I'd like us to build a 3D-printed six-axis robot arm for the teaching bench: a desktop arm with a two-finger gripper that students can program, watch and take apart. It will mostly move chess pieces and similar small things. We need one this year, and there is no series behind it. It has to lift 100 g with the arm stretched out level, reach at least 380 mm from shoulder to fingertips, and grip straight-sided or round things up to 40 mm across without tipping them. It should put a piece down within 5 mm of where it was told. Every joint should manage 25 degrees a second, and the base should sweep at least 270 degrees.

It lives indoors on an ordinary desk, in rooms up to 30 °C. The base must fit in a 500 mm circle, and I want a clear strip on it around the arm where pieces can be set down. One person carries it between rooms, so keep it under 10 kg. It mustn't tip over at full stretch, and we won't bolt it to the desk. It plugs into 120 V and may draw 150 W. Nobody should be able to touch mains parts. There must be a stop button, and nothing may start moving by itself after a stop or a power cut. If the power goes, I'd like the arm to come down gently, not drop.

On the making side we have a lathe and a mill, a laser cutter, filament and resin printers, a wood router, a sheet-metal brake, welding and a spray booth. Outside we can call on a circuit board house, a foundry, a moulder, an anodiser and the usual bearing, belt and motor dealers.

---

**What the shoulder and elbow must hold**

The worst case is the arm level and straight with 100 g in the fingers. I estimate 2.1 kg beyond the shoulder, payload included, at a mean lever of 170 mm: 2.1 × 9.81 × 0.17 = 3.5 N m. The elbow sees about 1.2 N m. These two figures decide the drives, and every gram near the fingers counts against them.

The links are 129 mm from shoulder to elbow and 163 mm from elbow to wrist. With the fingers wide open, their tips are 133 mm past the wrist.

**A base that is carried but not bolted down**

A heavy steel plate would stop the arm tipping, but someone has to carry it. I use a plywood box 300 mm square under a round deck of 450 mm, with the electronics inside as ballast. The base weighs about 4.2 kg and its feet stand 120 mm either side of the middle, so it resists with 4.2 × 9.81 × 0.12 = 4.9 N m. The stretched arm brings at most 3.8 N m about the base axis, and less about the line of the feet.

Three legs carry the pedestal and end 108 mm from the axis. That leaves a ring 117 mm wide for pieces. A point 200 mm out and 20 mm above the deck is about 253 mm from the shoulder, well within reach.

**Getting 3.5 N m out of a small stepper**

A 48 mm long NEMA 17 stepper at 1.4 A peak gives about 0.28 N m in microsteps, and I count on 85% of that, 0.238 N m. The shoulder then needs at least 14.7:1. In one stage of 3 mm pitch belt from a 16-tooth pinion, that means a 236-tooth wheel 225 mm across. A cheap planetary gearbox fits, but one degree of play is 7.4 mm at the fingertips.

So I use two belt stages, 14 to 72 teeth and 16 to 64, for 20.6:1. The second belt pulls 3.5 / 0.03056 = 115 N; at 9 mm wide it is good for 180 N. The first pulls 38 N against 44 N at 10 mm wide, and this belt sets the shoulder's rating of 4.0 N m.

The 8 mm countershaft between the stages is alloy steel. The two pulls add up to about 2.2 N m of bending at its first bearing, or 44 MPa, which is near the yield of a printed plastic.

**Weight kept close to the shoulder**

A motor directly on the elbow would give 0.30 N m at best against the 1.2 needed. I put a 38 mm motor on the upper arm, 46 mm from the shoulder, with two stages of 16 to 52. That gives 10.6:1 and a rating of 1.4 N m.

The roll motor hangs behind the elbow, in line with the forearm. Its 0.35 kg sits 59 mm behind the axis and takes 0.2 N m off the elbow. It drives the roll directly.

With the wrist bent square, gripper and payload ask 0.24 N m of roll and wrist, less 0.08 N m for the tool motor behind the wrist centre. Roll is rated at 0.25 N m, and the wrist, through 16 to 60 teeth, at 0.50. The tool axis carries little more than the servo hanging to one side, about 0.02 N m, against 0.20.

The base has no weight to lift. Through 16 to 80 teeth it gives 0.67 N m, which brings roughly 0.1 kg m² up to 45°/s in about 0.12 s.

**Thin, wide bearings**

Base, shoulder and elbow each turn in two 6808 bearings, 40 mm in the bore. The base pair sits 55 mm apart, so 3.8 N m becomes only 69 N on each. The bore leaves room for a hollow base spindle and for screws inside the shoulder and elbow journals.

**Turning 38 wires**

Thirty-eight cores go up to the arm. A slip ring of that many ways, twenty of them carrying motor current, is hard to justify for a 270° sweep. The wires run through the 20 mm spindle and twist. The base turns 150° each way, and a lug meets a stop at about 153°, so homing cannot wind up the harness.

Behind the turret the harness forks. One branch loops to the elbow motor. The other bends on the shoulder axis and twists on the elbow axis, then runs in a duct along the fork. Ties take the pull at each crossing but the last, where the servo's short lead hangs free.

**Fingers that stay square**

Jaws on single pivots would each lean about 12° at 40 mm opening and touch a straight-sided piece on one edge. I hang each finger on two parallel links, so the pads stay parallel from shut to 47 mm. Two meshed gear arms keep the sides together.

Another 38 mm stepper here would add 0.215 kg at 342 mm, or 0.72 N m, and push the shoulder past its rating. A hobby servo of 55 g does the job. At 0.3 N m it presses each pad with at least 0.3 / (2 × 0.036 × cos 19°) = 4.4 N. With rubber at a friction of 0.5 that holds 4.4 N, against 1 N of payload.

**What is printed and what isn't**

For one arm, moulds make no sense and milled links would add weight. The links are filament-printed in PETG. The motors may reach 55 °C, too near the softening point of PLA. Arms and cheeks are printed flat, so that the layers run along the load. A print isn't round enough for a bearing, so press-fit seats are bored 0.08 mm under size and journals turned 0.08 mm over. Most machine screws in the prints go into brass inserts or nuts.

The turret is split into three slices so that closed belts can be laid inside. Metal goes where screws clamp hard or a thread grips a shaft: two aluminium hubs and two roller sleeves, all turned. The wooden parts are routed. The rear panel and supply plate are cut from flame-retardant polycarbonate sheet, and the mains guard is printed in flame-retardant ABS.

Motors, belts, pinions, 17 bearings, Hall switches, the power supply and the computer are bought.

**Stopping, and losing power**

The stop button drops a relay that cuts the motor rail, and only the start button pulls it in again. The servo stays powered and keeps its grip. It hangs on a second relay, which holds through a stop but drops in a power cut, and only the start button pulls it in. Without that relay the gripper could twitch when power returns.

There are no holding brakes. Without power, relays short the windings of the shoulder, elbow, roll and wrist motors. I estimate 0.12 N m of braking at the motor, or 2.5 N m at the shoulder. That is enough for a bent arm but not for a stretched one.

The wrist's brake gives 0.12 × 60 / 16 = 0.45 N m, which is plenty. The roll has no gearing, so its 0.12 N m stands against up to 0.24 − 0.08 = 0.16 with the wrist bent square. The controller therefore bends the wrist past 30° only with the hand hanging down, where its weight doesn't turn the roll. At 30° the roll carries at most 0.16 × sin 30° = 0.08 N m.

**Building and service**

Both shoulder belts go in while the turret is open, and then the slices close on dowels. Turret and pedestal join next, followed by upper arm, forearm and gripper. The box floor goes on last with eight screws and is the service cover. The base, shoulder and elbow motors slide in slots to tension their belts; the second shoulder belt and the wrist belt have rollers. The base belt runs round the harness, which must be unplugged from the board to change it.

**Check against the brief**

- 100 g, level: the drives hold it on estimated masses, with 15% in hand at the shoulder. To be tested with a weight.
- Reach 380 mm: met, 425 mm with the fingers at their widest.
- Grip 40 mm: met, 47 mm.
- Within 5 mm: to be tested. With the wrist bent square, one full step of the roll motor is 4 to 5 mm at the fingertips, so it relies on microsteps. There are no encoders, so lost steps go unseen until homing.
- 25°/s: the slowest joint is set to 30°/s. To be tested under load.
- Base sweep 270°: met, 300°.
- 500 mm circle with a clear strip: met, 450 mm, once the mains cord that rests on the deck is plugged in.
- Under 10 kg: estimated at 7.4 kg, to be weighed.
- Rooms up to 30 °C: not shown. PETG softens near 80 °C, but the motors' 55 °C is an estimate; motors and drivers are to be measured at work in a room that warm.
- Not tipping: met on estimated masses.
- 120 V, 150 W: met. Motor heat, computer, servo and fan come to about 50 W.
- Mains out of reach: met by the guard, with the floor closed.
- No restart by itself: met by the two relays, one for the six axes and one for the gripper's servo, but for the gripper only after a power cut. After a stop the servo stays powered, and only the computer keeps the fingers still, by ending the program. That isn't enough if the program hangs or is started again: the board still needs a circuit that holds the servo's pulse unchanged until the start button is pressed, to be designed and tested.
- Gentle descent: missed at full stretch, where 3.5 N m overruns the shoulder's brake of 2.5. The arm must be parked before it is switched off. A power cut or the stop button leaves no time for that. Before release the shoulder needs a balance spring that takes more of the level arm than the 1.0 N m the brake lacks, but less than 1.4 N m, and acts only in front, so that it can't lift the parked arm. The model doesn't have this spring. Its anchors on turret and arm, clear of belts and harness, and its pull through the swing have still to be worked out. With the forearm folded back by 140°, the level arm asks only 3.5 − 1.2 − 1.2 × cos 40° = 1.4 N m, and the spring mustn't lift that either. The window is narrow, so masses and brake must be measured before the spring is sized. Roll and wrist stay within their brakes, but how fast the roll sinks without gearing is to be tested. The elbow's brake, 1.27 N m against 1.2, is to be tested at full stretch.

The stop box stands with its near corner 458 mm from the base axis. The shoulder sits 13 mm forward of that axis, and the tips of the shut fingers are 164 mm past the wrist, so the level arm reaches 13 + 129 + 163 + 164 = 469 mm. That is 291 mm above the desk, well over the box. Down at the top of the stop button, 78 mm high, the fingers reach at most 13 + √(456² − 213²) = 416 mm, and could touch a box close beside the base. One weak spot remains: the box lies loose on the desk, and whoever sets up the arm must keep it at least 450 mm out. This stays open until a detachable spacer bar to the base holds it there; the model has none yet.

design.py (build123d, millimetres) builds the pieces and their assembly, and ends with product, the parts list, where each made piece names the folder of its shop programs. Its other words: bodies: what moves as one, the first standing still; joins: how the copies of a body hold; joints: a tree, each at 0 in the pose drawn; loops: pins that close a linkage; couples: gears, screws, belts and cables; cables: drawn only; order: each copy with the way it comes from, and how far; show: about six seconds of the product at work; beside: lies by the product; carries: the load of its use; yearly: how many are made in a year; spec: the ratings, loads, sizes and flows of such a product; drives: what moves each axis; tools: tool points with their payload. Part 1 of 4:

FILE: design.py
"""Desktop six-axis arm: printed links, NEMA 17 steppers, toothed belts and a parallel gripper, on a round wooden base."""

from collections import namedtuple
from dataclasses import dataclass
from functools import cache
from math import acos, asin, atan2, cos, degrees, dist, pi, radians, sin, tan

from build123d import *


# ---------------------------------------------------------------- axes and pose
DECK = 100                                # floor to the top of the base
SHOULDER_X, SHOULDER_Z = -13, 191         # from the foot of the base axis
UPPER_ARM, FOREARM = 129, 163             # axis to axis
BOX_TURN, BASE_TURN = -20, -43            # how the box and the pedestal stand
ARM_TILT, FOREARM_TILT = -1, 137          # from level
FORK_ROLL, WRIST_PITCH, HAND_ROLL = -79, -8, 120
LINK_ANGLE, LINK_WIDEST = 69, 85          # gripper links, from the tool axis
ROLL_MIDDLE, TOOL_MIDDLE = -90, 215       # the duct lies beside the lug, the servo's lead beside the hood: the cables wind half the range each way

# ---------------------------------------------------------------- standard parts
NEMA_FACE, NEMA_HOLES, NEMA_PILOT, NEMA_PILOT_H = 42.3, 31, 22, 2     # NEMA 17
SHAFT_D, SHAFT_L, SHAFT_FLAT, SHAFT_EDGE = 5, 24, 2, 0.3              # the flat lies 2 from the axis
MOTOR_L, LONG_MOTOR_L = 38, 48            # the long ones drive the shoulder and the roll
MOTOR_NM, LONG_MOTOR_NM, MOTOR_AMPS = 0.40, 0.48, 1.7                 # holding torque, with this current in both phases
# Each driver's peak current: 1.5 A at most, which a bare DRV8825 module carries; the motors shed 2.5 to 4 W and stay under 55 C
AMPS = {"base": 1.5, "shoulder": 1.4, "elbow": 1.3, "roll": 1.5, "wrist": 1.4, "tool": 1.4}
END_CAP, TIE_SINK, TIE_SINK_D = 8, 2.2, 6.4                           # the tapped front cap; the tie screws' counterbores in the rear one
PLUG_IN = 5                               # rear face to the middle of the socket
Profile = namedtuple("Profile", "pitch back pitch_line depth groove_r flange pull")   # pull: working tension, N a millimetre of width
GT2 = Profile(2, 0.7, 0.254, 0.76, 0.6, 0.6, 4.4)
GT3 = Profile(3, 1.27, 0.381, 1.14, 0.9, 1.3, 20)
BELT_W, FIRST_W, SECOND_W = 6, 10, 9      # the shoulder's two belts are wider
TRACK_W, FIRST_TRACK_W, SECOND_TRACK_W = BELT_W + 1, FIRST_W + 1, SECOND_W + 1
PINION_HUB, PINION_FLANGE = 6, 1
# Level, with its payload, the arm asks 3.5 N m of the shoulder: 115 N in the second belt (good for 180), 38 N in the first (44).
# The elbow's 1.2 N m is 48 N in its open belt (120) and 22 N in its first (26). Each pinion has six teeth or more in mesh.
PINION_T, SHOULDER_PINION_T = 16, 14      # teeth
BASE_T, COUNTER_T, STEP_T, WRIST_T = 80, 72, 52, 60                   # GT2 teeth
SHOULDER_T, ELBOW_T = 64, 52              # GT3 teeth
B6808, B6804, B6802 = (40, 52, 7), (20, 32, 7), (15, 24, 5)           # bore, outside, width
B608, B695, B625, B624, B623 = (8, 22, 7), (5, 13, 4), (5, 16, 5), (4, 13, 5), (3, 10, 4)
LAND_D, LIP_D = 43.5, 48                  # what touches only the inner, only the outer ring of a 6808
PRESS, GLUE_GAP = 0.08, 0.05              # interference of a bored seat or turned journal; play of a glued seat
CLEAR, HEAD_ROOM, INSERT_L, PITCH = {3: 3.4, 4: 4.5}, {3: 6.2, 4: 8.2}, {3: 4, 4: 8}, {3: 0.5, 4: 0.7}
WASHER = {3: (3.2, 7, 0.5), 4: (4.3, 9, 0.8)}                         # ISO 7089
PILOTS = {2.9: 2.2, 3: 2.1, 4.2: 3}       # for screws that cut their own thread in plywood
PRINTED_PILOT = 2.4                       # for 2.9 screws in PETG
PIN_D, PILOT_PIN_L, PIN_SEAT = 5, 12, 4.95
DOWEL_D, DOWEL_SEAT, DOWEL_SLIP = 4, 3.97, 4.05                       # both holes are reamed
SHIM_T = 0.5
MAGNET_D, MAGNET_H = 5, 3
HALL = (4.1, 3, 1.5)                      # TO-92 flat package
SOCKET, LEAD_PLUG, PLUG_DEPTH = (9, 10, 5), (7.2, 10, 3.6), 6         # in-line three-way connectors: wide, long, high
KEY, KEY_H = 14, 3                        # square that clocks a link on its pulley
SLEEVE_D, THIN_SLEEVE_D = 14, 9
TIE_W, TIE_T, TIE_GRIP, TIE_BUMP = 2.5, 1, 6, 3                       # cable ties; radii round the sleeve and round what it is tied to

# ---------------------------------------------------------------- wooden base; z = 0 on the deck
DECK_D, DECK_T, DECK_EDGE = 450, 18, 4
BOX, WALL_T, FLOOR_T, FOOT_H = 300, 18, 9, 5
WALL_H = DECK - DECK_T - FLOOR_T - FOOT_H
FLOOR_Z = -DECK_T - WALL_H                # top of the floor
TENON_L, TENON_H, MORTISE_L, MORTISE_W, ROUTER_R = 200, 6, 232, 18.2, 4.5
PANEL, PANEL_T = (210, 64), 3             # rear panel
WINDOWS = [(-59, 68, 30), (40, 106, 46)]  # behind it, for the mains and for 24 V: middle, width, height
GLAND_X, FUSE_X, SWITCH_X, STOP_X, FAN_X = 80, 59, 37, -22, -68
GLAND_D, FUSE_D, SWITCH_CUT = 12.3, 12.3, (19.2, 12.9)
STATION, STATION_AT, STOP_Y, START_Y = (68, 106, 54), (-355, -380), -20, 28           # its near corner is 458 from the base axis; down at the stop button's height the fingers reach 416 at most
FAN, FAN_T, FAN_HOLES, FAN_SLOT = 40, 10, 32, 4
FAN_SLOTS = [(-14, 20), (-7, 32), (0, 36), (7, 32), (14, 20)]                         # height, length
TRUNK_HOLE, LEAD_HOLE, LEAD_AT = 24, 12, (53, -56)
KEY_HOLE = 8                              # in the deck, under each of the base motor's screws
BUSH_TURN, BUSH_T, BUSH_SCREW_R, BUSH_TIE_R = -85, 8, 22, 34          # the harness's bush under the deck
SUPPLY, SUPPLY_AT, SUPPLY_HOLES = (97, 159, 30), (-78, 22), 78                        # 150 W enclosed supply, hung under the deck
SUPPLY_PLATE = [(-127, -72), (-28, -72), (-28, 80), (-9, 80), (-9, 131), (-127, 131)]
SUPPLY_TOP, HEAD_POCKET = -DECK_T - PANEL_T, (10, 2.5)
GUARD = [(-84, 83), (-22, 83), (-22, 131.8), (-96, 131.8), (-96, 107), (-84, 107)]    # round all that is live
GUARD_T, GUARD_Z, GUARD_EAR = 2, -70, (11, 3)
TERMINAL_Z, TERMINAL_PITCH = 18, 9.5
TERMINALS = {name: (k - 2) * TERMINAL_PITCH for k, name in enumerate(("L", "N", "PE", "V-", "V+"))}
BOARD, BOARD_T, BOARD_AT, BOARD_HOLES = (150, 136), 1.6, (52, 12), (140, 126)
PI, PI_AT, PI_HOLES = (85, 56), (55, -92), (58, 49)                                   # Raspberry Pi B
SPACER_D, SPACER_H = 6.5, 7
VENT_L, VENT_W, VENTS = 60, 6, [(x, -85) for x in (26, 38, 50, 62, 86, 98)]
DRIVER_X = [-52, -30, -8, 14, 36, 58]     # the six channels across the board
MOTOR_SOCKET_Y, HALL_SOCKET_Y = 20, -35
POWER_AT, STOP_AT, FAN_AT, SERVO_AT, HEADER_AT = (-69, -1), (-69, 16), (68, -51), (68, -43), (25, -60)

# ---------------------------------------------------------------- pedestal; x toward the motor
PEDESTAL_R, PEDESTAL_Z0, PEDESTAL_Z1 = 34, 24, 86
SHELF_END, SHELF_W, SHELF_Z, GUSSET_T, GUSSET_TOP = 80, 50, 30, 3, 80
BASE_MOTOR_X, TAKE_UP = 53, 1.5           # a 210 belt; travel of a motor in its slots
LEG_ANGLES = (60, 180, 300)
LEG_W, LEG_TOE, LEG_TOP, TOE_H = 26, 108, 85, 6
LEG_CURVE = (70, 38)
CHANNEL_W, LEG_WEB, LEG_SOLE, LEG_KNEE = 14, 41, 4, 24
TOE_SCREW_R, SPARE_HOLE_R = 97, 80
TABLE_R, TABLE_Z0, TABLE_Z1, SPINDLE_BORE = 33, 87, 94, 20
BASE_TRACK, BASE_FLANGE_R, BASE_PULLEY_Z = 14.5, 31, 10.5
BASE_HALL_ANGLE, BASE_HALL_R, BASE_HALL_Z = 244, 27.5, 8.5
POST_ANGLE, POST_R, POST_W, POST_TOP = 120, 39.5, 16, 92.5            # the stop that the table's lug meets, 153 degrees each way

# ---------------------------------------------------------------- turret; origin on the shoulder axis, z toward the arm
DRUM_R, NEAR_Z, SEAM_Z, FAR_SEAM_Z, FAR_Z = 36, 26, 9, -5, -30
MOTOR_AT, COUNTER_AT = (-24, -58), (79, -60)                          # a 296 and a 327 belt
TURRET_SOLE = TABLE_Z1 - SHOULDER_Z
TAIL = [(0, 0), (27, 23.5), (66, -22), (104, -30), (118, -52), (97, TURRET_SOLE), (MOTOR_AT[0], TURRET_SOLE), MOTOR_AT]
TAIL_CORNER, NOTCH_AT, NOTCH_D, OPENING_R = 3, (96, -96), 13, 24.5
SLOT_AT, IDLER_SLOT, SLOT_ANGLE = (32, -59), 28, 62
IDLER_AT, IDLER_SLACK = [(SLOT_AT[0] + s * cos(radians(SLOT_ANGLE)), SLOT_AT[1] + s * sin(radians(SLOT_ANGLE))) for s in (3.5, -1.5)]
IDLER_R, IDLER_RECESS = 17.5, 1
FIRST_TRACK, SECOND_TRACK, CAVITY_Z, CAVITY_R = -6, -23, -26, 32.3
LID_T, LID_SPIGOT, LID_SCREW_R = 2.5, 1.5, 38.5
SLEEVE_FOOT, SLEEVE_NOSE, SLEEVE_BORE = (12, 1.5), 6.8, 4.3           # the roller's two metal sleeves
BELT_ROOF = FIRST_TRACK + FIRST_TRACK_W + 0.5
SHOULDER_BEARING_Z = 22.5                 # outer face of the near bearing
COUNTER_BEARING_Z, CAP_Z = -24.5, -52     # faces of the countershaft's bearings
CAP_D, CAP_SPIGOT, CAP_FLANGE, CAP_SCREW_R = 30, 37, 55, 23.5
COUNTER_D, COUNTER_FLAT, COUNTER_L, COUNTER_HEAD, COUNTER_FLAT_L = B608[0], 3.5, 59.5, (11.5, 2), 21
CABLE_WAY = (5, 20, -79)                  # left, right, top
SLEEVE_AT, CLAMP_T, CLAMP_TOP = (-40, -44), 2.5, -5                   # along the turret's slanted front
MOUTH_Z, MOUTH_D = 14, SLEEVE_D + 2       # the sleeve lies down here as the arm comes level: 14.7 stay free under the arm's edge
SHELL_TOP, SHELL_ARC = -54, 92
HOLDER_AT, HOLDER_TILT, HOLDER, HOLDER_SENSOR = (-29.5, -11), 12, (8, 27, 2.25), 9
HOLDER_SINK = 1                           # its bed in the cheek
HUB_FLANGE_D, HUB_FLANGE_T, HUB_LAND_D, HUB_LAND_T = 30, 4, 17.5, 1
HUB_D, HUB_L, HUB_PCD, HUB_SET_Z, HUB_EDGE = 15, 15, 24, 12.5, 0.3
COUNTER_HUB_D, COUNTER_SET_Z = 17, 10
PINION_HUBS = {GT2: (13, SHAFT_D, SHAFT_FLAT, 3), GT3: (20, COUNTER_D, COUNTER_FLAT, 4)}      # outside, bore, the shaft's flat, set screws

# ---------------------------------------------------------------- upper arm; origin on the shoulder axis
ARM_R, ARM_BACK, CAP_TOP, ARM_FLOOR, RIM_Z, RIM_T = 30.5, 29, 40, 37, 50, 3
RAMP_X0, TRAY_X0, CAP_EDGE = 10, 22.5, 2
EAR_R, EAR_D, EAR_ANGLES = 30.5, 5.6, (75, -75)                         # lugs on the rim
ELBOW_MOTOR_X, STEP_AT = 46, (78, 4)      # the motor and, behind it, the step pulley: a 136 and a 210 belt
STEP_TRACK, STEP_BEARINGS, STEP_PIN_L = 30, (48, 54), 28
STEP_BOSS_D, STEP_ROOM, STEP_TAKE_UP = 19, 18.3, 0.75
ELBOW_TRACK, ELBOW_FACE = 39.5, 49
ELBOW_BEARINGS = (22.5, 31)
SENSOR_HOLE_AT, SENSOR_HOLE = (74, -23), 8                            # passes the elbow sensor's plug
ELBOW_HALL_R, ELBOW_MAGNET_R = 28.8, 27

# ---------------------------------------------------------------- elbow housing; origin on the elbow axis, x along the forearm
HOUSING_REAR, HOUSING_FRONT, HOUSING_HALF = -35, 27, 22
ROLL_BEARINGS = (-21, 20)                 # rear faces
ROLL_FLANGE_D, ROLL_END, COLLAR_D, COLLAR_L = 34, -32, 27, 10
ROLL_LAND_D, ROLL_HALL_R = 23.5, 20
ROLL_BORE, ROLL_BORE_END = SHAFT_D + 0.02, HOUSING_REAR + SHAFT_L + 2.5
ROLL_EAR = (9, 21)                        # width and radius; it meets the sensor's block 153 degrees each way
LUG, LUG_Z = [(-14, -24), (-7, -44), (8, -48), (15, -24)], (10, 13)
ANCHOR = (12, 18)                         # lugs to which the forearm's harness is tied: along the sleeve, across it

# ---------------------------------------------------------------- fork; z along the wrist axis toward the belt
ROOT_X0, ROOT_X1, ROOT_END, ROOT_HALF = 34, 41.5, 84, 21
WRIST_MOTOR_X, WRIST_MOTOR_Z, MOTOR_PLATE_T = 63, 15, 4
CHEEK_R = 15
BELT_CHEEK, PLAIN_CHEEK, PLAIN_ROOT_Z = (32.5, 44), (-38, -29), -23.5
RECESS = (88, 138, 12, 3)                 # from, to, half width, depth
DUCT_X0, DUCT_X1, DUCT_H, HEEL_X = 64, 160, 16, 46
WRIST_TRACK, ROLLER_AT, ROLLER_R = 24, (132, -7.5), 7.5               # a 284 belt
ROLLER_TRAVEL = (-1, 2.5)                 # across the belt
WRIST_HALL_R, WRIST_LEAD_X = 11.5, 98

# ---------------------------------------------------------------- wrist; origin at the wrist centre, x along the tool
BLOCK_REAR, BLOCK_FRONT, BLOCK_HALF, TOOL_MOTOR_X = -28, 15, 23, -12
DISC_R = 17
LONG_PIN_L, PIN_L = 24, 20                # each wrist pin stands on the floor of its seat and fills its bearing
PIN_FLOORS = (BELT_CHEEK[0] + B625[2] - LONG_PIN_L, PLAIN_CHEEK[1] - B625[2] + PIN_L)
HOOD_X, HOOD_Z, HOOD_H, HOOD_T = (0, 20), (-8, 13), 15, 2
TOOL_HALL_R = 18.5
TOOL_PILOT = NEMA_PILOT + 0.04            # bored in line with the bearing's seat
TOOL_STOP_ANGLE, TOOL_LUG_W = 20, 12

# ---------------------------------------------------------------- gripper; z toward its cover
NECK_X0, NECK_X1, NECK_R = 20, 27, 19
PALM = [(27, 15), (48, 32), (58, 30), (71, 20), (80, 12)]             # one half
PLATE_IN, PLATE_OUT = 8, 13
GEAR_AT, LINK_AT, LINK_L = (50, 17), (72, 8), 36
GEAR_MODULE, GEAR_T, BACKLASH = 1, 34, 0.25
GEAR_BACK = 0.5 - PLATE_IN                # the teeth reach nearly to the body
LINK_HALF, LINK_W, EYE_R, POST_D, PLAY = 4.5, 7, 5, 6, 0.3
HEEL = (GEAR_AT[0] - LINK_AT[0], GEAR_AT[1] - LINK_AT[1])             # a finger's second pivot, from its first
KNUCKLE = [(8, -18), (11, -18), (15, -8), (15, 8), (-17, 23), (-28, 11), (-28, 2.5)]
BLADE = [(10, -18), (58, -18), (58, -12), (15, 4), (10, 4)]
KNUCKLE_CREST, KNUCKLE_BEVEL, KNUCKLE_SLOPE = 22, 4, 4
LINK_SLOT = [(6.5, -20), (6.5, 5), (-17, 14.7), (-27, 24), (-32, 24), (-32, -20)]
KNUCKLE_HALF, BLADE_HALF, PAD = 10, 5, (46, 10, 2)
LINK_SHUT = degrees(asin((PAD[2] - BLADE[0][1] - LINK_AT[1]) / LINK_L))
SERVO, SERVO_NOSE, SERVO_HOLES, SERVO_EAR_T = (20, 40.5, 27), 10.25, (10, 49), 2.5    # standard servo, MG996R
SERVO_Y = GEAR_AT[1] + SERVO_NOSE - SERVO[1] / 2
SERVO_SEAT, HORN_D, HORN_PCD = -22, 20, 14
SERVO_TOP, HORN_TOP = SERVO_SEAT + 7, SERVO_SEAT + 15.5               # 42.9 from the servo's bottom to the end of its spline, 45 to the face of the horn
BUSH_D, BUSH_TOP = 16, 18

# ---------------------------------------------------------------- the frame of each link
ALONG_X, ALONG_Y, FLIP = Rot(0, 90, 0), Rot(-90, 0, 0), Rot(180, 0, 0)     # these turn z to x, to y and over
CASE = Pos(0, 0, DECK) * Rot(0, 0, BOX_TURN)
BASE = Pos(0, 0, DECK) * Rot(0, 0, BASE_TURN)
TABLE = Pos(0, 0, DECK)
TURRET = TABLE * Pos(SHOULDER_X, 0, SHOULDER_Z) * Rot(90, 0, 0)
ARM = TURRET * Rot(0, 0, ARM_TILT)
ELBOW_IN_ARM = Pos(UPPER_ARM, 0) * Rot(0, 0, FOREARM_TILT - ARM_TILT)
ELBOW = ARM * ELBOW_IN_ARM
FORK = ELBOW * Rot(FORK_ROLL, 0, 0)
WRIST = FORK * Pos(FOREARM, 0) * Rot(0, 0, WRIST_PITCH)
HAND = WRIST * Rot(HAND_ROLL, 0, 0)

FRONT = Rot(0, 0, -degrees(atan2(-MOTOR_AT[0], -MOTOR_AT[1])))        # the turret's slant
WALLS = [Rot(0, 0, 90 * k) * Pos(0, BOX / 2, FLOOR_Z) * Rot(90, 0, 0) for k in range(4)]     # the rear one first
REAR_PANEL = Pos(0, BOX / 2, FLOOR_Z + WALL_H / 2) * Rot(0, 0, 180) * Rot(90, 0, 0)
HARNESS_BUSH = Rot(0, 0, BUSH_TURN) * Pos(0, 0, -DECK_T)
ON_SUPPLY = Pos(*SUPPLY_AT, SUPPLY_TOP) * Rot(0, 180, 0)
ON_STATION = CASE * Pos(*STATION_AT, -DECK)
ON_BOARD = Pos(*BOARD_AT, FLOOR_Z + SPACER_H)
ON_PI = Pos(*PI_AT, FLOOR_Z + SPACER_H)
LEGS = [Rot(0, 0, angle) for angle in LEG_ANGLES]
BASE_HOLDER = Rot(0, 0, BASE_HALL_ANGLE)
SHOULDER_HOLDER = Pos(*HOLDER_AT, NEAR_Z) * Rot(0, 0, HOLDER_TILT)
TABLE_LUG = Rot(0, 0, BASE_TURN + POST_ANGLE + 180)

# A motor's place: the middle of its face, z along the shaft, x toward its socket.
BASE_MOTOR = Pos(BASE_MOTOR_X, 0, SHELF_Z) * FLIP
SHOULDER_MOTOR = Pos(*MOTOR_AT, SEAM_Z) * FLIP
ELBOW_MOTOR = Pos(ELBOW_MOTOR_X, 0, RIM_Z) * FLIP
ROLL_MOTOR = Pos(HOUSING_REAR, 0, 0) * ALONG_X * Rot(0, 0, -90)
WRIST_MOTOR = Pos(WRIST_MOTOR_X, 0, WRIST_MOTOR_Z) * Rot(0, 0, -90)
TOOL_MOTOR = Pos(TOOL_MOTOR_X, 0, 0) * ALONG_X * Rot(0, 0, -90)

# A pinion's or hub's place: its end face, with x toward its first set screw.
BASE_PINION = Pos(BASE_MOTOR_X, 0, BASE_TRACK + TRACK_W + PINION_HUB) * FLIP
SHOULDER_PINION = Pos(*MOTOR_AT, FIRST_TRACK - PINION_HUB)
COUNTER_PINION = Pos(*COUNTER_AT, SECOND_TRACK + SECOND_TRACK_W + PINION_HUB) * Rot(0, 0, 30) * FLIP
ELBOW_PINION = Pos(ELBOW_MOTOR_X, 0, STEP_TRACK + TRACK_W + PINION_HUB) * FLIP
WRIST_PINION = Pos(WRIST_MOTOR_X, 0, WRIST_TRACK - PINION_HUB) * Rot(0, 0, -90)
COUNTER_HUB = Pos(*COUNTER_AT, SECOND_TRACK + SECOND_TRACK_W + PINION_HUB) * Rot(0, 0, 30)
TOOL_HUB = Pos(NECK_X0, 0, 0) * Rot(0, -90, 0) * Rot(0, 0, 90)

# A sensor's or magnet's place: the middle of its working face, z toward its partner, but outward from the axis for the shoulder's magnet.
BASE_HALL = BASE_HOLDER * Pos(BASE_HALL_R, 0, BASE_HALL_Z) * Rot(0, 0, 90)
BASE_MAGNET = BASE_HOLDER * Pos(BASE_HALL_R, 0, BASE_PULLEY_Z) * FLIP
SHOULDER_HALL = Pos(0, HOLDER_SENSOR, HOLDER[2])
SHOULDER_MAGNET = Rot(0, 0, 185) * Pos(ARM_R + 1, 0, ARM_BACK + 4) * ALONG_X
ELBOW_HALL = ELBOW_IN_ARM * Pos(0, -ELBOW_HALL_R, ELBOW_BEARINGS[0]) * FLIP
ELBOW_MAGNET = Pos(0, -ELBOW_MAGNET_R, HOUSING_HALF - 1)
ROLL_HALL = Pos(ROOT_X0 - 1.5, -ROLL_HALL_R, 0) * ALONG_X
ROLL_MAGNET = Rot(-FORK_ROLL, 0, 0) * Pos(ROOT_X0, -ROLL_HALL_R, 0) * ALONG_X * FLIP
WRIST_HALL = Pos(FOREARM - WRIST_HALL_R, 0, PLAIN_CHEEK[1]) * Rot(0, 0, 90)
WRIST_MAGNET = Rot(0, 0, -WRIST_PITCH) * Pos(-WRIST_HALL_R, 0, PLAIN_CHEEK[1] + 1) * FLIP
TOOL_HALL = Pos(BLOCK_FRONT + 0.5, -TOOL_HALL_R, 0) * ALONG_X
TOOL_MAGNET = Rot(-HAND_ROLL, 0, 0) * Pos(NECK_X0 - 1.5, -TOOL_HALL_R, 0) * ALONG_X * FLIP

# A connector's place: under the mouth of its socket, z away from what this is glued to, y toward the plug.
SHOULDER_SOCKET = Pos(-51, -52, FAR_Z) * FLIP
ELBOW_SOCKET = Pos(88, -24, ARM_BACK) * Rot(0, 0, -90) * FLIP
ROLL_SOCKET = Pos(12, -14, -HOUSING_HALF) * Rot(0, 0, -90) * FLIP
WRIST_SOCKET = Pos(114, 0, PLAIN_CHEEK[1]) * Rot(0, 0, 90)
TOOL_SOCKET = Pos(10, -BLOCK_HALF, -2) * Rot(0, 180, 0) * Rot(90, 0, 0)
SERVO_SOCKET = Pos(15, HOOD_T - BLOCK_HALF - HOOD_H, 6.5) * Rot(0, -90, 0) * ALONG_Y

# A cable tie's place: the middle of the sleeve, or of the motor for MOTOR_TIE, z along it, y toward the tie's head.
BUSH_TIE = Pos(BUSH_TIE_R, 0, -BUSH_T - TIE_GRIP) * ALONG_X * Rot(0, 0, 90)
CLAMP_TIES = [Pos(*SLEEVE_AT, z) * Rot(0, 0, 105) * Pos(0, 1.5) for z in (16, -22)]
LOOP_TIE = Pos(6, -77, 70) * Rot(0, 0, 42) * ALONG_X
MOTOR_TIE, UNDER_MOTOR = Pos(ELBOW_MOTOR_X, 0, 70), (8, -NEMA_FACE / 2 - SLEEVE_D / 2)
END_TIE = Pos(91, -11, 61) * Rot(0, 0, -25) * Rot(-115, 0, 0) * Rot(0, 0, -90)
LID_TIE = Pos(0, -22, FAR_Z - LID_T - SLEEVE_D / 2 - 0.5) * ALONG_Y * Rot(0, 0, 90)
AXIS_TIE = Pos(0, 0, -HOUSING_HALF - 14)
LUG_TIE = Pos(1, -41, LUG_Z[1] - TIE_GRIP - TIE_BUMP) * Rot(0, 0, 15) * Rot(90, 0, 0)
DUCT_TIES = [Pos(x, 0, PLAIN_CHEEK[0] - SLEEVE_D / 2) * ALONG_X * Rot(0, 0, -90) for x in (DUCT_X0 + 4, DUCT_X1 - 4)]
HOOD_TIE = Pos(sum(HOOD_X) / 2, -BLOCK_HALF - SLEEVE_D / 2, HOOD_Z[0] - 3) * Rot(0, 0, 180)

# The gripper's two sides: +1 is the one that the servo drives.
GEARS = {s: Pos(GEAR_AT[0], s * GEAR_AT[1]) * Rot(0, 0, s * LINK_ANGLE) for s in (1, -1)}
LINKS = {s: Pos(LINK_AT[0], s * LINK_AT[1]) * Rot(0, 0, s * LINK_ANGLE) for s in (1, -1)}
KNUCKLES = {s: Pos((LINKS[s] * Pos(LINK_L, 0)).position) for s in (1, -1)}
FINGERS = {1: KNUCKLES[1], -1: KNUCKLES[-1] * FLIP}


# ---------------------------------------------------------------- screwed joints
def grid(dx, dy, at=Location()):
    return [at * Pos(sx * dx / 2, sy * dy / 2) for sx, sy in ((1, 1), (-1, 1), (-1, -1), (1, -1))]


def ring(r, angles, at=Location()):
    return [at * Rot(0, 0, angle) * Pos(r, 0) for angle in angles]


def copies(name, count):
    return [f"{name}-{k + 1}" for k in range(count)]


@dataclass
class Fixing:
    """Like screws. Each place lies where the thread's hold begins, with z toward the head; the head bears grip above it.

    Set screws, and screws without a lock nut that go into metal, are put in with a thread locker that is safe on plastics.
    """

    name: str
    standard: str
    d: float
    length: float
    grip: float
    frame: Location
    places: list
    washer: bool = False      # under the head, within the grip

    def names(self, part="screw"):
        return copies(f"{self.name} {part}", len(self.places))

    def bought(self):
        return f"{self.standard} {'M' * self.standard.startswith('ISO')}{self.d:g}x{self.length:g}"


def motor_fixing(name, frame, motor, length=8, washer=False):
    return Fixing(name, "ISO4762", 3, length, length - 4, frame, grid(NEMA_HOLES, NEMA_HOLES, motor), washer)


def set_screws(name, frame, length, places, d=3):
    """Each place lies on the shaft, z outward."""
    return Fixing(name, "ISO4026", d, length, length, frame, places)


def on_shaft(at, z=PINION_HUB / 2, d=SHAFT_D, flat=SHAFT_FLAT):
    """Two set screws: one on the flat, one square to it."""
    return [at * Pos(flat, 0, z) * ALONG_X, at * Pos(0, d / 2, z) * ALONG_Y]


FLOOR_FIX = Fixing("Floor", "WOOD", 3, 25, FLOOR_T, CASE, [w * Pos(x, 0, WALL_T / 2) * Rot(90, 0, 0) for w in WALLS for x in (-112, 112)])
PANEL_FIX = Fixing("Panel", "TAPPING", 2.9, 13, PANEL_T, CASE, grid(200, 36, REAR_PANEL))
FAN_FIX = Fixing("Fan", "ISO7380", 3, 18, FAN_T + PANEL_T, CASE, grid(FAN_HOLES, FAN_HOLES, REAR_PANEL * Pos(FAN_X, 0, -FAN_T)))
SUPPLY_FIX = Fixing("Supply", "ISO7380", 3, 6, PANEL_T, CASE, [ON_SUPPLY * Pos(0, way * SUPPLY_HOLES / 2) * FLIP for way in (-1, 1)])
PLATE_FIX = Fixing("Plate", "TAPPING", 2.9, 16, PANEL_T, CASE, [Pos(x, y, -DECK_T) * FLIP for x, y in ((-119, -65), (-36, -65), (-119, 112), (-36, 112))])
GUARD_FIX = Fixing("Guard", "TAPPING", 2.9, 19, PANEL_T + GUARD_EAR[1], CASE, [Pos(x, 120, -DECK_T) * FLIP for x in (-102, -16)])
BOARD_FIX = Fixing("Board", "TAPPING", 2.9, 16, SPACER_H + BOARD_T, CASE, grid(*BOARD_HOLES, Pos(*BOARD_AT, FLOOR_Z)))
PI_FIX = Fixing("Computer", "TAPPING", 2.2, 16, SPACER_H + BOARD_T, CASE, grid(*PI_HOLES, Pos(PI_AT[0] - 10, PI_AT[1], FLOOR_Z)))
HARNESS_FIX = Fixing("Harness", "TAPPING", 2.9, 19, BUSH_T, CASE, ring(BUSH_SCREW_R, (90, 270), HARNESS_BUSH * FLIP))
TOE_FIX = Fixing("Toe", "TAPPING", 4.2, 19, LEG_SOLE, BASE, [leg * Pos(TOE_SCREW_R, 0) for leg in LEGS])
HOLDER_FIX = Fixing("Holder", "TAPPING", 2.9, 13, 3, BASE, [BASE_HOLDER * Pos(37, 0)])
LEG_HOLES = [Pos(PEDESTAL_R, 0, z) * ALONG_X for z in (38, 70)]
LEG_FIX = Fixing("Leg", "ISO7380", 4, 14, LEG_WEB - PEDESTAL_R, BASE, [leg * hole for leg in LEGS for hole in LEG_HOLES])
BASE_PULLEY_FIX = Fixing("Base pulley", "ISO4762", 3, 12, 8, BASE, ring(15, (0, 90, 180, 270), Pos(0, 0, PEDESTAL_Z0) * FLIP))
TABLE_FIX = Fixing("Table", "ISO7380", 4, 12, 4.5, TURRET, grid(40, 36, Pos(-SHOULDER_X, TURRET_SOLE) * Rot(90, 0, 0)))
TIE_FIX = Fixing("Tie", "ISO4762", 4, 50, 46, TURRET, [Pos(-37, -25, CAVITY_Z), Pos(26, -84, CAVITY_Z)])
TAIL_FIX = Fixing("Tail", "ISO4762", 3, 30, FAR_SEAM_Z - FAR_Z, TURRET, [Pos(x, y, FAR_SEAM_Z) * FLIP for x, y in ((78, -91), (75, -29))])
CAP_FIX = Fixing("Cap", "ISO4762", 3, 8, 4, TURRET, ring(CAP_SCREW_R, (20, 135, 265), Pos(*COUNTER_AT, FAR_Z) * FLIP))
LID_FIX = Fixing("Lid", "ISO7380", 3, 6, LID_T, TURRET, ring(LID_SCREW_R, (75, 132), Pos(0, 0, FAR_Z) * FLIP))
# Tightened to 0.3 N m, the idler's bolt puts 15 MPa under its washers and holds five times the belt's push.
IDLER_FIX = Fixing("Idler", "ISO7380", 4, 45, SEAM_Z - FAR_Z - IDLER_RECESS + 2 * WASHER[4][2], TURRET, [Pos(*IDLER_AT, FAR_Z + IDLER_RECESS - WASHER[4][2])], washer=True)
COUNTER_FIX = Fixing("Counter pulley", "ISO7380", 3, 16, 12, TURRET, ring(HUB_PCD / 2, (0, 120, 240), COUNTER_HUB * Pos(0, 0, HUB_FLANGE_T)))
CLAMP_FIX = Fixing("Clamp", "ISO7380", 3, 6, CLAMP_T, TURRET, [FRONT * Pos(-DRUM_R, -23, z) * Rot(0, -90, 0) for z in (19, -23)])
SHELL_FIX = Fixing("Shell", "ISO7380", 3, 6, CLAMP_T, TURRET, [Pos(*MOTOR_AT, z) * Rot(0, 0, 182) * Pos(DRUM_R, 0) * ALONG_X for z in (19, -23)])
ARM_FIX = Fixing("Arm", "ISO4762", 4, 16, 8, ARM, grid(20, 20, Pos(0, 0, SHOULDER_BEARING_Z)))
SPACER_FIX = Fixing("Spacer", "ISO4762", 3, 8, 4, ARM, grid(10, 35, Pos(ELBOW_MOTOR_X - 1.5, 0, ARM_FLOOR) * FLIP), washer=True)      # clear of the turret
ELBOW_FIX = Fixing("Elbow", "ISO7380", 3, 30, ELBOW_FACE - ELBOW_BEARINGS[0], ELBOW, ring(15, (-33, 87, 207), Pos(0, 0, ELBOW_BEARINGS[0])))
AXLE_FIX = Fixing("Elbow centre", "ISO7380", 3, 35, ELBOW_FIX.grip + KEY_H + 0.5, ELBOW, [Pos(0, 0, ELBOW_BEARINGS[0] - KEY_H - 0.5)])
ROOT_FIX = Fixing("Root", "ISO4762", 3, 8, 4, FORK, ring(13.5, (45, 135, 225, 315), Pos(ROOT_X0, 0, 0) * ALONG_X))
BELT_CHEEK_FIX = Fixing("Belt cheek", "ISO4762", 3, 12, 8, FORK, [Pos(x, y, BELT_CHEEK[0]) for x, y in ((WRIST_MOTOR_X, 16.5), (WRIST_MOTOR_X, -16.5), (39, 0))])
PLAIN_CHEEK_FIX = Fixing("Plain cheek", "ISO4762", 3, 10, 5, FORK, [Pos((ROOT_X0 + ROOT_X1) / 2, y, PLAIN_ROOT_Z) * FLIP for y in (-14, 14)])
# These take the place of two of the wrist motor's tie screws, so that the plain cheek stands on the motor as well as on the root.
CHEEK_TIE_FIX = Fixing("Cheek tie", "ISO4762", 3, 40, 36.5, FORK, grid(NEMA_HOLES, NEMA_HOLES, WRIST_MOTOR * Pos(0, 0, -END_CAP) * FLIP)[2:])
DUCT_FIX = Fixing("Duct", "TAPPING", 2.9, 9.5, 3.5, FORK, [Pos(x, y, PLAIN_CHEEK[0]) for x, y in ((92, -10.5), (144, -10.5), (118, 10.5))])
ROLLER_FIX = Fixing("Roller", "ISO4762", 3, 25, 13.5, FORK, [Pos(*ROLLER_AT, BELT_CHEEK[1] - RECESS[3] + WASHER[3][2]) * FLIP])
WRIST_PULLEY_FIX = Fixing("Wrist pulley", "ISO7380", 3, 10, 6, WRIST, ring(9, (90, 270), Pos(0, 0, BLOCK_HALF)))
DISC_FIX = Fixing("Disc", "ISO7380", 3, 6, 2.5, WRIST, ring(9, (90, 270), Pos(0, 0, -BLOCK_HALF) * FLIP))
HOOD_FIX = Fixing("Hood", "ISO7380", 3, 6, 2, WRIST, [Pos(x, -BLOCK_HALF, z) * Rot(90, 0, 0) for x, z in ((6, 16.3), (-2.5, -14))])
NECK_FIX = Fixing("Neck", "ISO4762", 3, 8, 4, HAND, [Pos(NECK_X0, y, 0) * ALONG_X for y in (-HUB_PCD / 2, HUB_PCD / 2)])
SERVO_FIX = Fixing("Servo", "TAPPING", 2.9, 9.5, SERVO_EAR_T, HAND, grid(*SERVO_HOLES, Pos(GEAR_AT[0], SERVO_Y, SERVO_SEAT) * FLIP))
COVER_FIX = Fixing("Cover", "ISO7380", 3, 25, PLATE_IN + PLATE_OUT, HAND, [at * Pos(0, 0, -PLATE_IN) for at in LINKS.values()])
POST_FIX = Fixing("Post", "ISO10642", 3, 25, PLATE_IN + PLATE_OUT, HAND, [GEARS[-1] * Pos(0, 0, -PLATE_IN)])
HORN_FIX = Fixing("Horn", "ISO7380", 3, 14, LINK_HALF - HORN_TOP, HAND, ring(HORN_PCD / 2, (90, 270), GEARS[1] * Pos(0, 0, HORN_TOP)))
BUSH_FIX = Fixing("Bush", "ISO7380", 3, 30, BUSH_TOP - HORN_TOP, HAND, [GEARS[1] * Pos(0, 0, HORN_TOP)])
PIVOT_FIX = Fixing("Pivot", "ISO7380", 3, 22, 2 * KNUCKLE_HALF - 3, HAND, [KNUCKLES[s] * Pos(x, s * y, 1.5 - KNUCKLE_HALF) for s in (1, -1) for x, y in ((0, 0), HEEL)])

BASE_MOTOR_FIX = motor_fixing("Base motor", BASE, BASE_MOTOR, washer=True)
SHOULDER_MOTOR_FIX = motor_fixing("Shoulder motor", TURRET, SHOULDER_MOTOR, washer=True)
ELBOW_MOTOR_FIX = motor_fixing("Elbow motor", ARM, ELBOW_MOTOR, washer=True)
ROLL_MOTOR_FIX = motor_fixing("Roll motor", ELBOW, ROLL_MOTOR, 50)
WRIST_MOTOR_FIX = motor_fixing("Wrist motor", FORK, WRIST_MOTOR)
TOOL_MOTOR_FIX = motor_fixing("Tool motor", WRIST, TOOL_MOTOR, 25)

BASE_SET = set_screws("Base pinion", BASE, 4, on_shaft(BASE_PINION))
SHOULDER_SET = set_screws("Shoulder pinion", TURRET, 4, on_shaft(SHOULDER_PINION))
COUNTER_SET = set_screws("Counter pinion", TURRET, 5, on_shaft(COUNTER_PINION, d=COUNTER_D, flat=COUNTER_FLAT), d=4)
ELBOW_SET = set_screws("Elbow pinion", ARM, 4, on_shaft(ELBOW_PINION))
WRIST_SET = set_screws("Wrist pinion", FORK, 4, on_shaft(WRIST_PINION))
COUNTER_HUB_SET = set_screws("Counter hub", TURRET, 4, on_shaft(COUNTER_HUB, COUNTER_SET_Z, COUNTER_D, COUNTER_FLAT), d=4)
TOOL_HUB_SET = set_screws("Tool hub", WRIST, 5, [TOOL_HUB * Pos(SHAFT_FLAT, 0, HUB_SET_Z) * ALONG_X])
COLLAR_AT = Pos(ROLL_BEARINGS[0] - COLLAR_L / 2, 0, 0) * Rot(-FORK_ROLL, 0, 0) * FLIP      # z toward the collar's screw
COLLAR_SET = set_screws("Collar", FORK, 12, [COLLAR_AT * Pos(0, 0, SHAFT_FLAT)])
COLLAR_INSERT = COLLAR_AT * Pos(0, 0, B6804[0] / 2 - 0.5)


@dataclass
class Dowels:
    """Like dowels. Each place lies on the face of the host, with z outward; the dowel is pressed to the floor of its seat."""

    name: str
    length: float
    depth: float
    host: str
    frame: Location
    places: list

    @property
    def reach(self):
        """From the host's face to the floor of a blind hole in its partner."""
        return self.length - self.depth + 1.5

    def names(self):
        return copies(f"{self.name} dowel", len(self.places))


TURRET_DOWELS = Dowels("Turret", 30, 10, "Turret cheek", TURRET, [Pos(x, y, SEAM_Z) * FLIP for x, y in ((-28, -30), (-20, -88))])
TABLE_DOWELS = Dowels("Table", 12, 7, "Turret frame", TURRET, [Pos(way * 25 - SHOULDER_X, TURRET_SOLE, 2) * Rot(90, 0, 0) for way in (-1, 1)])
CHEEK_DOWELS = Dowels("Cheek", 12, 7, "Fork root", FORK, [Pos(x, y, BELT_CHEEK[0]) for x, y in ((39, 10), (70.5, -16.3))])
STOP_DOWEL = Dowels("Stop", 12, 9, "Wrist block", WRIST, [Rot(TOOL_STOP_ANGLE, 0, 0) * Pos(BLOCK_FRONT, TOOL_HALL_R, 0) * ALONG_X])
DOWELS = [TURRET_DOWELS, TABLE_DOWELS, CHEEK_DOWELS, STOP_DOWEL]


# ---------------------------------------------------------------- features that many pieces share
def peg(d, z0, z1, mode=Mode.ADD):
    with Locations((0, 0, (z0 + z1) / 2)):
        Cylinder(d / 2, abs(z1 - z0), mode=mode)


def bore(d, z0, z1):
    peg(d, z0, z1, Mode.SUBTRACT)


def taper(d0, d1, z0, z1, mode=Mode.ADD):
    """A cone of d0 at z0 and d1 at z1."""
    low, high = (d0, d1) if z0 < z1 else (d1, d0)
    with Locations((0, 0, (z0 + z1) / 2)):
        Cone(low / 2, high / 2, abs(z1 - z0), mode=mode)


def block(x0, x1, y0, y1, z0, z1, mode=Mode.ADD):
    with Locations(((x0 + x1) / 2, (y0 + y1) / 2, (z0 + z1) / 2)):
        Box(abs(x1 - x0), abs(y1 - y0), abs(z1 - z0), mode=mode)


def pocket(*corners):
    block(*corners, Mode.SUBTRACT)


def prism(sketch, z0, z1, at=Location(), mode=Mode.ADD):
    """A sketch in XY, raised from z0 to z1."""
    extrude(at * Pos(0, 0, z0) * sketch, amount=z1 - z0, dir=Plane(at).z_dir, mode=mode)


def seat(d, mouth, floor, lead=0.4):
    """A bore with a lead-in chamfer."""
    bore(d, mouth, floor)
    taper(d + 2 * lead, d, mouth, mouth + (lead if floor > mouth else -lead), Mode.SUBTRACT)


def journal(d, root, end, lead=0.5):
    """A peg with a lead-in chamfer."""
    edge = end - (lead if end > root else -lead)
    peg(d, root, edge)
    taper(d, d - 2 * lead, edge, end)


def waist(d, z0, z1):
    """Eases a long journal between its two bearings."""
    bore(d + 1, z0, z1)
    peg(d - 0.5, z0, z1)
    taper(d, d - 0.5, z0, z0 + 1)
    taper(d, d - 0.5, z1, z1 - 1)


def polygon(points, radius=0):
    with BuildSketch() as sketch:
        Polygon(*points, align=None)
        if radius:
            fillet(sketch.vertices(), radius)
    return sketch.sketch


def octagon(side, corner):
    with BuildSketch() as sketch:
        Rectangle(side, side)
        chamfer(sketch.vertices(), corner)
    return sketch.sketch


def slot(a, b, width):
    with BuildSketch() as sketch:
        SlotCenterPoint(((a[0] + b[0]) / 2, (a[1] + b[1]) / 2), b, width)
    return sketch.sketch


def loop(wheels):
    """What a taut band encloses. Wheels are (centre, radius), anticlockwise; a negative radius presses from outside."""
    spans = []
    for (a, ra), (b, rb) in zip(wheels, wheels[1:] + wheels[:1]):
        angle = atan2(b[1] - a[1], b[0] - a[0]) - acos((ra - rb) / dist(a, b))
        out = Vector(cos(angle), sin(angle))
        spans.append((Vector(a) + out * ra, Vector(b) + out * rb))
    with BuildSketch() as sketch:
        with BuildLine():
            for (start, end), (after, _) in zip(spans, spans[1:] + spans[:1]):
                Line(start, end)
                TangentArc(end, after, tangent=end - start)
        make_face()
    return sketch.sketch


def screw_holes(fix, sink=0, places=None):
    """Clearance holes, with room for the head sink deep."""
    with Locations(places or fix.places):
        bore(CLEAR[round(fix.d)], -1, fix.grip + 0.5)
        if sink:
            bore(HEAD_ROOM[round(fix.d)], fix.grip, fix.grip + sink)


def motor_slots(fix, sink, travel=TAKE_UP, places=None):
    """Slots along x in which a motor slides to tension its belt, with room for the washers."""
    _, across, thick = WASHER[fix.d]
    for at in places or fix.places:
        prism(slot((-travel, 0), (travel, 0), CLEAR[fix.d]), 0, fix.grip, at, Mode.SUBTRACT)
        prism(slot((-travel, 0), (travel, 0), across + 0.5), fix.grip - thick, fix.grip + sink, at, Mode.SUBTRACT)


def insert_holes(fix, places=None, spare=1.5):
    """Holes for heat-set inserts."""
    with Locations(places or fix.places):
        bore(fix.d + 1, 0.5, -INSERT_L[fix.d] - spare)


def dowel_seats(dowels):
    with Locations(dowels.places):
        seat(DOWEL_SEAT, 0, -dowels.depth)


def dowel_holes(places, near, far):
    """Where dowels slide in, from near to far above their host's face."""
    with Locations(places):
        seat(DOWEL_SLIP, near, far)


def pilot_holes(fix, spare=1):
    with Locations(fix.places):
        bore(PRINTED_PILOT, 0, fix.grip - fix.length - spare)


def pilot(fix):
    return PILOTS.get(fix.d, 1.6)


def hall_pocket(at, leads=0, proud=0):
    """A bed for a Hall switch, with a groove along -y for its leads."""
    w, h, t = HALL
    with Locations(at):
        pocket(-w / 2 - 0.1, w / 2 + 0.1, -h / 2 - 0.1 - leads, h / 2 + 0.1, -t, 1 - proud)


def magnet_pocket(at):
    with Locations(at):
        bore(MAGNET_D + 0.1, -MAGNET_H, 1.5)


def strap(wheels):
    """A cable tie's strap round these circles."""
    prism(loop([(centre, r + TIE_T) for centre, r in wheels]), -TIE_W / 2, TIE_W / 2)
    prism(loop(wheels), -TIE_W / 2, TIE_W / 2, mode=Mode.SUBTRACT)


def tie_slots(*places, half=SLEEVE_D / 2 + 0.3):
    """Two slots for a cable tie, with a rounded bridge between them."""
    top, side = TIE_GRIP + TIE_BUMP, TIE_W / 2 + 0.35
    with BuildSketch() as slots:
        Rectangle(2 * half, top + 5, align=(Align.CENTER, Align.MIN))
        Rectangle(2 * TIE_BUMP, TIE_GRIP, align=(Align.CENTER, Align.MIN), mode=Mode.SUBTRACT)
        with Locations((0, TIE_GRIP)):
            Circle(TIE_BUMP, mode=Mode.SUBTRACT)
    for at in places:
        prism(slots.sketch, -side, side, at, Mode.SUBTRACT)


def tie_lug(at, x0, x1, z0, z1):
    """A plate beside the sleeve, with the slots for its tie."""
    with Locations(at):
        block(x0, x1, TIE_GRIP, TIE_GRIP + TIE_BUMP, z0, z1)
    tie_slots(at, half=5.2)


def tip_d(teeth, gt=GT2):
    return teeth * gt.pitch / pi - 2 * gt.pitch_line


@cache
def toothed_wheel(teeth, gt=GT2):
    with BuildSketch() as sketch:
        Circle(tip_d(teeth, gt) / 2)
        with PolarLocations(tip_d(teeth, gt) / 2 - gt.depth + gt.groove_r, teeth):
            Circle(gt.groove_r, mode=Mode.SUBTRACT)
    return sketch.sketch


def pulley_rim(teeth, face, track, width=TRACK_W, gt=GT2, flanged=True):
    """A printed pulley: a plate from face to the track, if these differ; the teeth; and beyond them a sloping flange, or an open end over which the belt slides on."""
    near, far, out = (track, track + width, 1) if face <= track else (track + width, track, -1)
    flange_d, slope = tip_d(teeth, gt) + 2 * gt.flange, gt.flange * 2 / 3
    if face != near:
        peg(flange_d, face, near)
    prism(toothed_wheel(teeth, gt), track, track + width)
    if flanged:
        taper(tip_d(teeth, gt), flange_d, far, far + slope * out)
        peg(flange_d, far + slope * out, far + (slope + 0.6) * out)


def square_key(side, z0, z1, mode=Mode.ADD):
    prism(octagon(side, 1), z0, z1, mode=mode)


# ---------------------------------------------------------------- wooden base
def make_deck():
    on_deck = Rot(0, 0, BASE_TURN - BOX_TURN)
    with BuildPart() as deck:
        peg(DECK_D, -DECK_T, 0)
        fillet(deck.edges().sort_by(Axis.Z)[-1], DECK_EDGE)
        with BuildSketch(Plane.XY.offset(-DECK_T)):      # mortises for the walls
            with PolarLocations((BOX - WALL_T) / 2, 4):
                SlotOverall(MORTISE_L, MORTISE_W, rotation=90)
        extrude(amount=TENON_H + 0.5, mode=Mode.SUBTRACT)
        bore(TRUNK_HOLE, -DECK_T, 0)
        with Locations(LEAD_AT):
            bore(LEAD_HOLE, -DECK_T, 0)
        for fix in (TOE_FIX, HOLDER_FIX):
            with Locations([on_deck * at for at in fix.places]):
                bore(pilot(fix), -DECK_T, 0)
        with Locations([(on_deck * Pos(at.position.X, at.position.Y)) for at in BASE_MOTOR_FIX.places]):
            bore(KEY_HOLE, -DECK_T, 0)
        for fix in (HARNESS_FIX, PLATE_FIX, GUARD_FIX):
            with Locations(fix.places):
                bore(pilot(fix), 0, fix.grip - fix.length - 1)
        with Locations(SUPPLY_FIX.places):
            bore(HEAD_POCKET[0], PANEL_T, PANEL_T + HEAD_POCKET[1])
    return deck.part


def make_harness_bush():
    """Lines the deck's hole, where the harness twists; the tie on its arm keeps twist and pull off the board's plugs."""
    with BuildPart() as bush:
        prism(loop([((0, -BUSH_SCREW_R), 5), ((0, 0), 16), ((0, BUSH_SCREW_R), 5), ((0, 0), 16)]), -BUSH_T, 0)
        prism(slot((0, 0), (BUSH_TIE_R, 0), 20), -BUSH_T, TIE_BUMP - BUSH_T)
        journal(TRUNK_HOLE - 0.5, 0, DECK_T)
        seat(TRUNK_HOLE - 5, -BUSH_T, DECK_T, lead=3)
        taper(TRUNK_HOLE - 5, TRUNK_HOLE - 3.5, DECK_T - 2, DECK_T, Mode.SUBTRACT)
        tie_slots(BUSH_TIE)
        screw_holes(HARNESS_FIX, places=[HARNESS_BUSH.inverse() * at for at in HARNESS_FIX.places])
    return bush.part


def wall_outline():
    left, right, tenon = -BOX / 2, (BOX - WALL_T) / 2, TENON_L / 2
    top = WALL_H + TENON_H
    with BuildSketch() as sketch:
        Polygon((left, 0), (right, 0), (right, WALL_H), (tenon, WALL_H), (tenon, top), (-tenon, top), (-tenon, WALL_H), (left, WALL_H), align=None)
        fillet([v for v in sketch.vertices() if abs(v.X) == tenon and v.Y == WALL_H], ROUTER_R)
    return sketch.sketch


def wall_with_rebate():
    """x along the wall, y up, z inward. Each wall's end lies in the next one's rebate."""
    prism(wall_outline(), 0, WALL_T)
    pocket(-BOX / 2, WALL_T - BOX / 2, 0, WALL_H, WALL_T / 2, WALL_T)
    with Locations([WALLS[0].inverse() * at for at in FLOOR_FIX.places[:2]]):
        bore(pilot(FLOOR_FIX), 0, FLOOR_T - FLOOR_FIX.length - 1)


def make_wall():
    with BuildPart() as wall:
        wall_with_rebate()
    return wall.part


def make_rear_wall():
    with BuildPart() as wall:
        wall_with_rebate()
        with BuildSketch():
            for x, width, height in WINDOWS:
                with Locations((x, WALL_H / 2)):
                    RectangleRounded(width, height, ROUTER_R + 1)
        extrude(amount=WALL_T, mode=Mode.SUBTRACT)
        with Locations([WALLS[0].inverse() * at for at in PANEL_FIX.places]):
            bore(pilot(PANEL_FIX), 0, -WALL_T)
    return wall.part

def make_floor():
    with BuildPart() as floor:
        with BuildSketch(Plane.XY.offset(FLOOR_Z)):
            Rectangle(BOX, BOX)
            with Locations(VENTS):
                SlotOverall(VENT_L, VENT_W, rotation=90, mode=Mode.SUBTRACT)
        extrude(amount=-FLOOR_T)
        screw_holes(FLOOR_FIX)
        with Locations(FLOOR_FIX.places):
            taper(2 * FLOOR_FIX.d, 2, FLOOR_T, FLOOR_T - 2, Mode.SUBTRACT)
        for fix in (BOARD_FIX, PI_FIX):
            with Locations(fix.places):
                bore(pilot(fix), 0, -FLOOR_T)
    return floor.part


def make_rear_panel():
    with BuildPart() as panel:
        with BuildSketch():
            RectangleRounded(*PANEL, 3)
            for x, d in ((GLAND_X, GLAND_D), (FUSE_X, FUSE_D), (STOP_X, GLAND_D)):
                with Locations((x, 0)):
                    Circle(d / 2, mode=Mode.SUBTRACT)
            with Locations((SWITCH_X, 0)):
                Rectangle(*SWITCH_CUT, mode=Mode.SUBTRACT)
            for y, length in FAN_SLOTS:
                with Locations((FAN_X, y)):
                    SlotOverall(length, FAN_SLOT, mode=Mode.SUBTRACT)
        extrude(amount=PANEL_T)
        with Locations([(REAR_PANEL.inverse() * at).position for at in PANEL_FIX.places + FAN_FIX.places]):
            bore(CLEAR[3], -1, FAN_T + PANEL_T)
    return panel.part


def make_supply_plate():
    """Hangs the supply from the deck, so that no mains wire moves with the floor, and roofs the guard."""
    home = Pos(*SUPPLY_AT, SUPPLY_TOP).inverse()
    with BuildPart() as plate:
        prism(polygon(SUPPLY_PLATE, 3), SUPPLY_TOP, -DECK_T, home)
        for fix in (SUPPLY_FIX, PLATE_FIX, GUARD_FIX):
            screw_holes(fix, places=[home * at for at in fix.places])
    return plate.part


def make_mains_guard():
    """Shuts in the supply's mains terminals and the backs of gland, fuse and switch; the 24 V terminals stay outside."""
    (x, y), (w, l, h), (ear_d, ear_t) = SUPPLY_AT, SUPPLY, GUARD_EAR
    (left, _), (right, rear) = GUARD[3], GUARD[2]
    with BuildPart() as guard:
        for at in GUARD_FIX.places:
            prism(slot((at.position.X, at.position.Y), ((left + right) / 2, at.position.Y), ear_d), SUPPLY_TOP - ear_t, SUPPLY_TOP)
        prism(polygon(GUARD), GUARD_Z, SUPPLY_TOP)
        with BuildSketch(Plane.XY.offset(GUARD_Z + GUARD_T)):
            Polygon(*GUARD, align=None)
            offset(amount=-GUARD_T, kind=Kind.INTERSECTION)
            with Locations(((left + right) / 2, rear)):
                Rectangle(right - left - 2 * GUARD_T, 4 * GUARD_T)
        extrude(amount=-GUARD_Z, mode=Mode.SUBTRACT)
        pocket(x - w / 2 - PLAY, x + w / 2 + PLAY, y, y + l / 2 + PLAY, SUPPLY_TOP - h - PLAY, SUPPLY_TOP)
        screw_holes(GUARD_FIX)
    return guard.part


def make_driver_board():
    with BuildPart() as board:
        with BuildSketch():
            Rectangle(*BOARD)
            with GridLocations(*BOARD_HOLES, 2, 2):
                Circle(1.6, mode=Mode.SUBTRACT)
        extrude(amount=BOARD_T)
    return board.part


def make_board_spacer():
    with BuildPart() as spacer:
        peg(SPACER_D, 0, SPACER_H)
        bore(3.1, 0, SPACER_H)
    return spacer.part


# ---------------------------------------------------------------- pedestal and base axis
UPRIGHT = Rot(90, 0, 0)      # stands a sketch up: its y becomes z


def make_pedestal():
    side, bearing = SHELF_W / 2, B6808[1] - PRESS
    with BuildPart() as pedestal:
        block(0, SHELF_END, -side, side, PEDESTAL_Z0, SHELF_Z)
        gusset = polygon([(22, SHELF_Z), (SHELF_END - 5, SHELF_Z), (22, GUSSET_TOP)])
        for y in (-side, side - GUSSET_T):
            prism(gusset, y, y + GUSSET_T, UPRIGHT)
        with Locations(LEGS):
            pocket(0, LEG_TOE, -LEG_W / 2 - PLAY, LEG_W / 2 + PLAY, 0, PEDESTAL_Z1)
        peg(2 * PEDESTAL_R, PEDESTAL_Z0, PEDESTAL_Z1)
        flat = BASE_MOTOR_X - NEMA_FACE / 2 - 0.8
        pocket(flat, SHELF_END, GUSSET_T - side, side - GUSSET_T, SHELF_Z, PEDESTAL_Z1)
        post = [(TABLE_R - 3, PEDESTAL_Z1 - 20), (POST_R, PEDESTAL_Z1 - 8), (POST_R, POST_TOP), (TABLE_R + 0.8, POST_TOP), (TABLE_R + 0.8, PEDESTAL_Z1), (TABLE_R - 3, PEDESTAL_Z1)]
        prism(polygon(post), -POST_W / 2, POST_W / 2, Rot(0, 0, POST_ANGLE) * UPRIGHT)
        bore(LIP_D, PEDESTAL_Z0, PEDESTAL_Z1)
        seat(bearing, PEDESTAL_Z0, PEDESTAL_Z0 + B6808[2])
        seat(bearing, PEDESTAL_Z1, PEDESTAL_Z1 - B6808[2])
        prism(slot((BASE_MOTOR_X - TAKE_UP, 0), (BASE_MOTOR_X + TAKE_UP, 0), NEMA_PILOT + 0.4), PEDESTAL_Z0, SHELF_Z, mode=Mode.SUBTRACT)
        motor_slots(BASE_MOTOR_FIX, 3)
        insert_holes(LEG_FIX, spare=0.5)
    return pedestal.part


def make_leg():
    with BuildPart() as leg:
        with BuildSketch(Plane.XZ):
            with BuildLine():
                Polyline((LEG_WEB, LEG_TOP), (25, LEG_TOP), (25, 0), (LEG_TOE, 0), (LEG_TOE, TOE_H))
                ThreePointArc((LEG_TOE, TOE_H), LEG_CURVE, (LEG_WEB, LEG_TOP))
            make_face()
        extrude(amount=LEG_W / 2, both=True)
        fillet(leg.edges().filter_by(Axis.Z).group_by(Axis.X)[-1], 2)
        with BuildSketch(Plane.XZ) as channel:
            Polygon((LEG_WEB, LEG_SOLE), (LEG_TOE - 4, LEG_SOLE), (LEG_TOE - 4, LEG_TOP), (LEG_WEB, LEG_TOP), align=None)
            fillet(channel.vertices().group_by(Axis.X)[0].sort_by(Axis.Y)[0], LEG_KNEE)
        extrude(amount=CHANNEL_W / 2, both=True, mode=Mode.SUBTRACT)
        bore(2 * PEDESTAL_R, 0, LEG_TOP)
        screw_holes(LEG_FIX, places=LEG_HOLES)
        with Locations((TOE_SCREW_R, 0), (SPARE_HOLE_R, 0)):
            bore(CLEAR[4], 0, LEG_SOLE)
    return leg.part


def make_base_spindle():
    with BuildPart() as spindle:
        peg(2 * TABLE_R, TABLE_Z0, TABLE_Z1)
        prism(polygon([(0, -POST_W / 2), (POST_R - 1, -POST_W / 2), (POST_R - 1, POST_W / 2), (0, POST_W / 2)], 0.5), TABLE_Z0, TABLE_Z1, TABLE_LUG)
        peg(LAND_D, PEDESTAL_Z1, TABLE_Z0)
        journal(B6808[0] + PRESS, PEDESTAL_Z1, PEDESTAL_Z0)
        waist(B6808[0] + PRESS, PEDESTAL_Z0 + B6808[2] + 1, PEDESTAL_Z1 - B6808[2] - 1)
        journal(SPINDLE_BORE + 4, PEDESTAL_Z0, PEDESTAL_Z0 - 2)
        seat(SPINDLE_BORE, TABLE_Z1, PEDESTAL_Z0 - 2, lead=1.5)
        screw_holes(TABLE_FIX, 3, [TABLE.inverse() * TURRET * at for at in TABLE_FIX.places])
        dowel_holes([TABLE.inverse() * TURRET * at for at in TABLE_DOWELS.places], 0, TABLE_Z1 - TABLE_Z0)
        with Locations([Rot(0, 0, BASE_TURN) * at for at in BASE_PULLEY_FIX.places]):
            bore(4, 0, -INSERT_L[3] - 1.5)
    return spindle.part
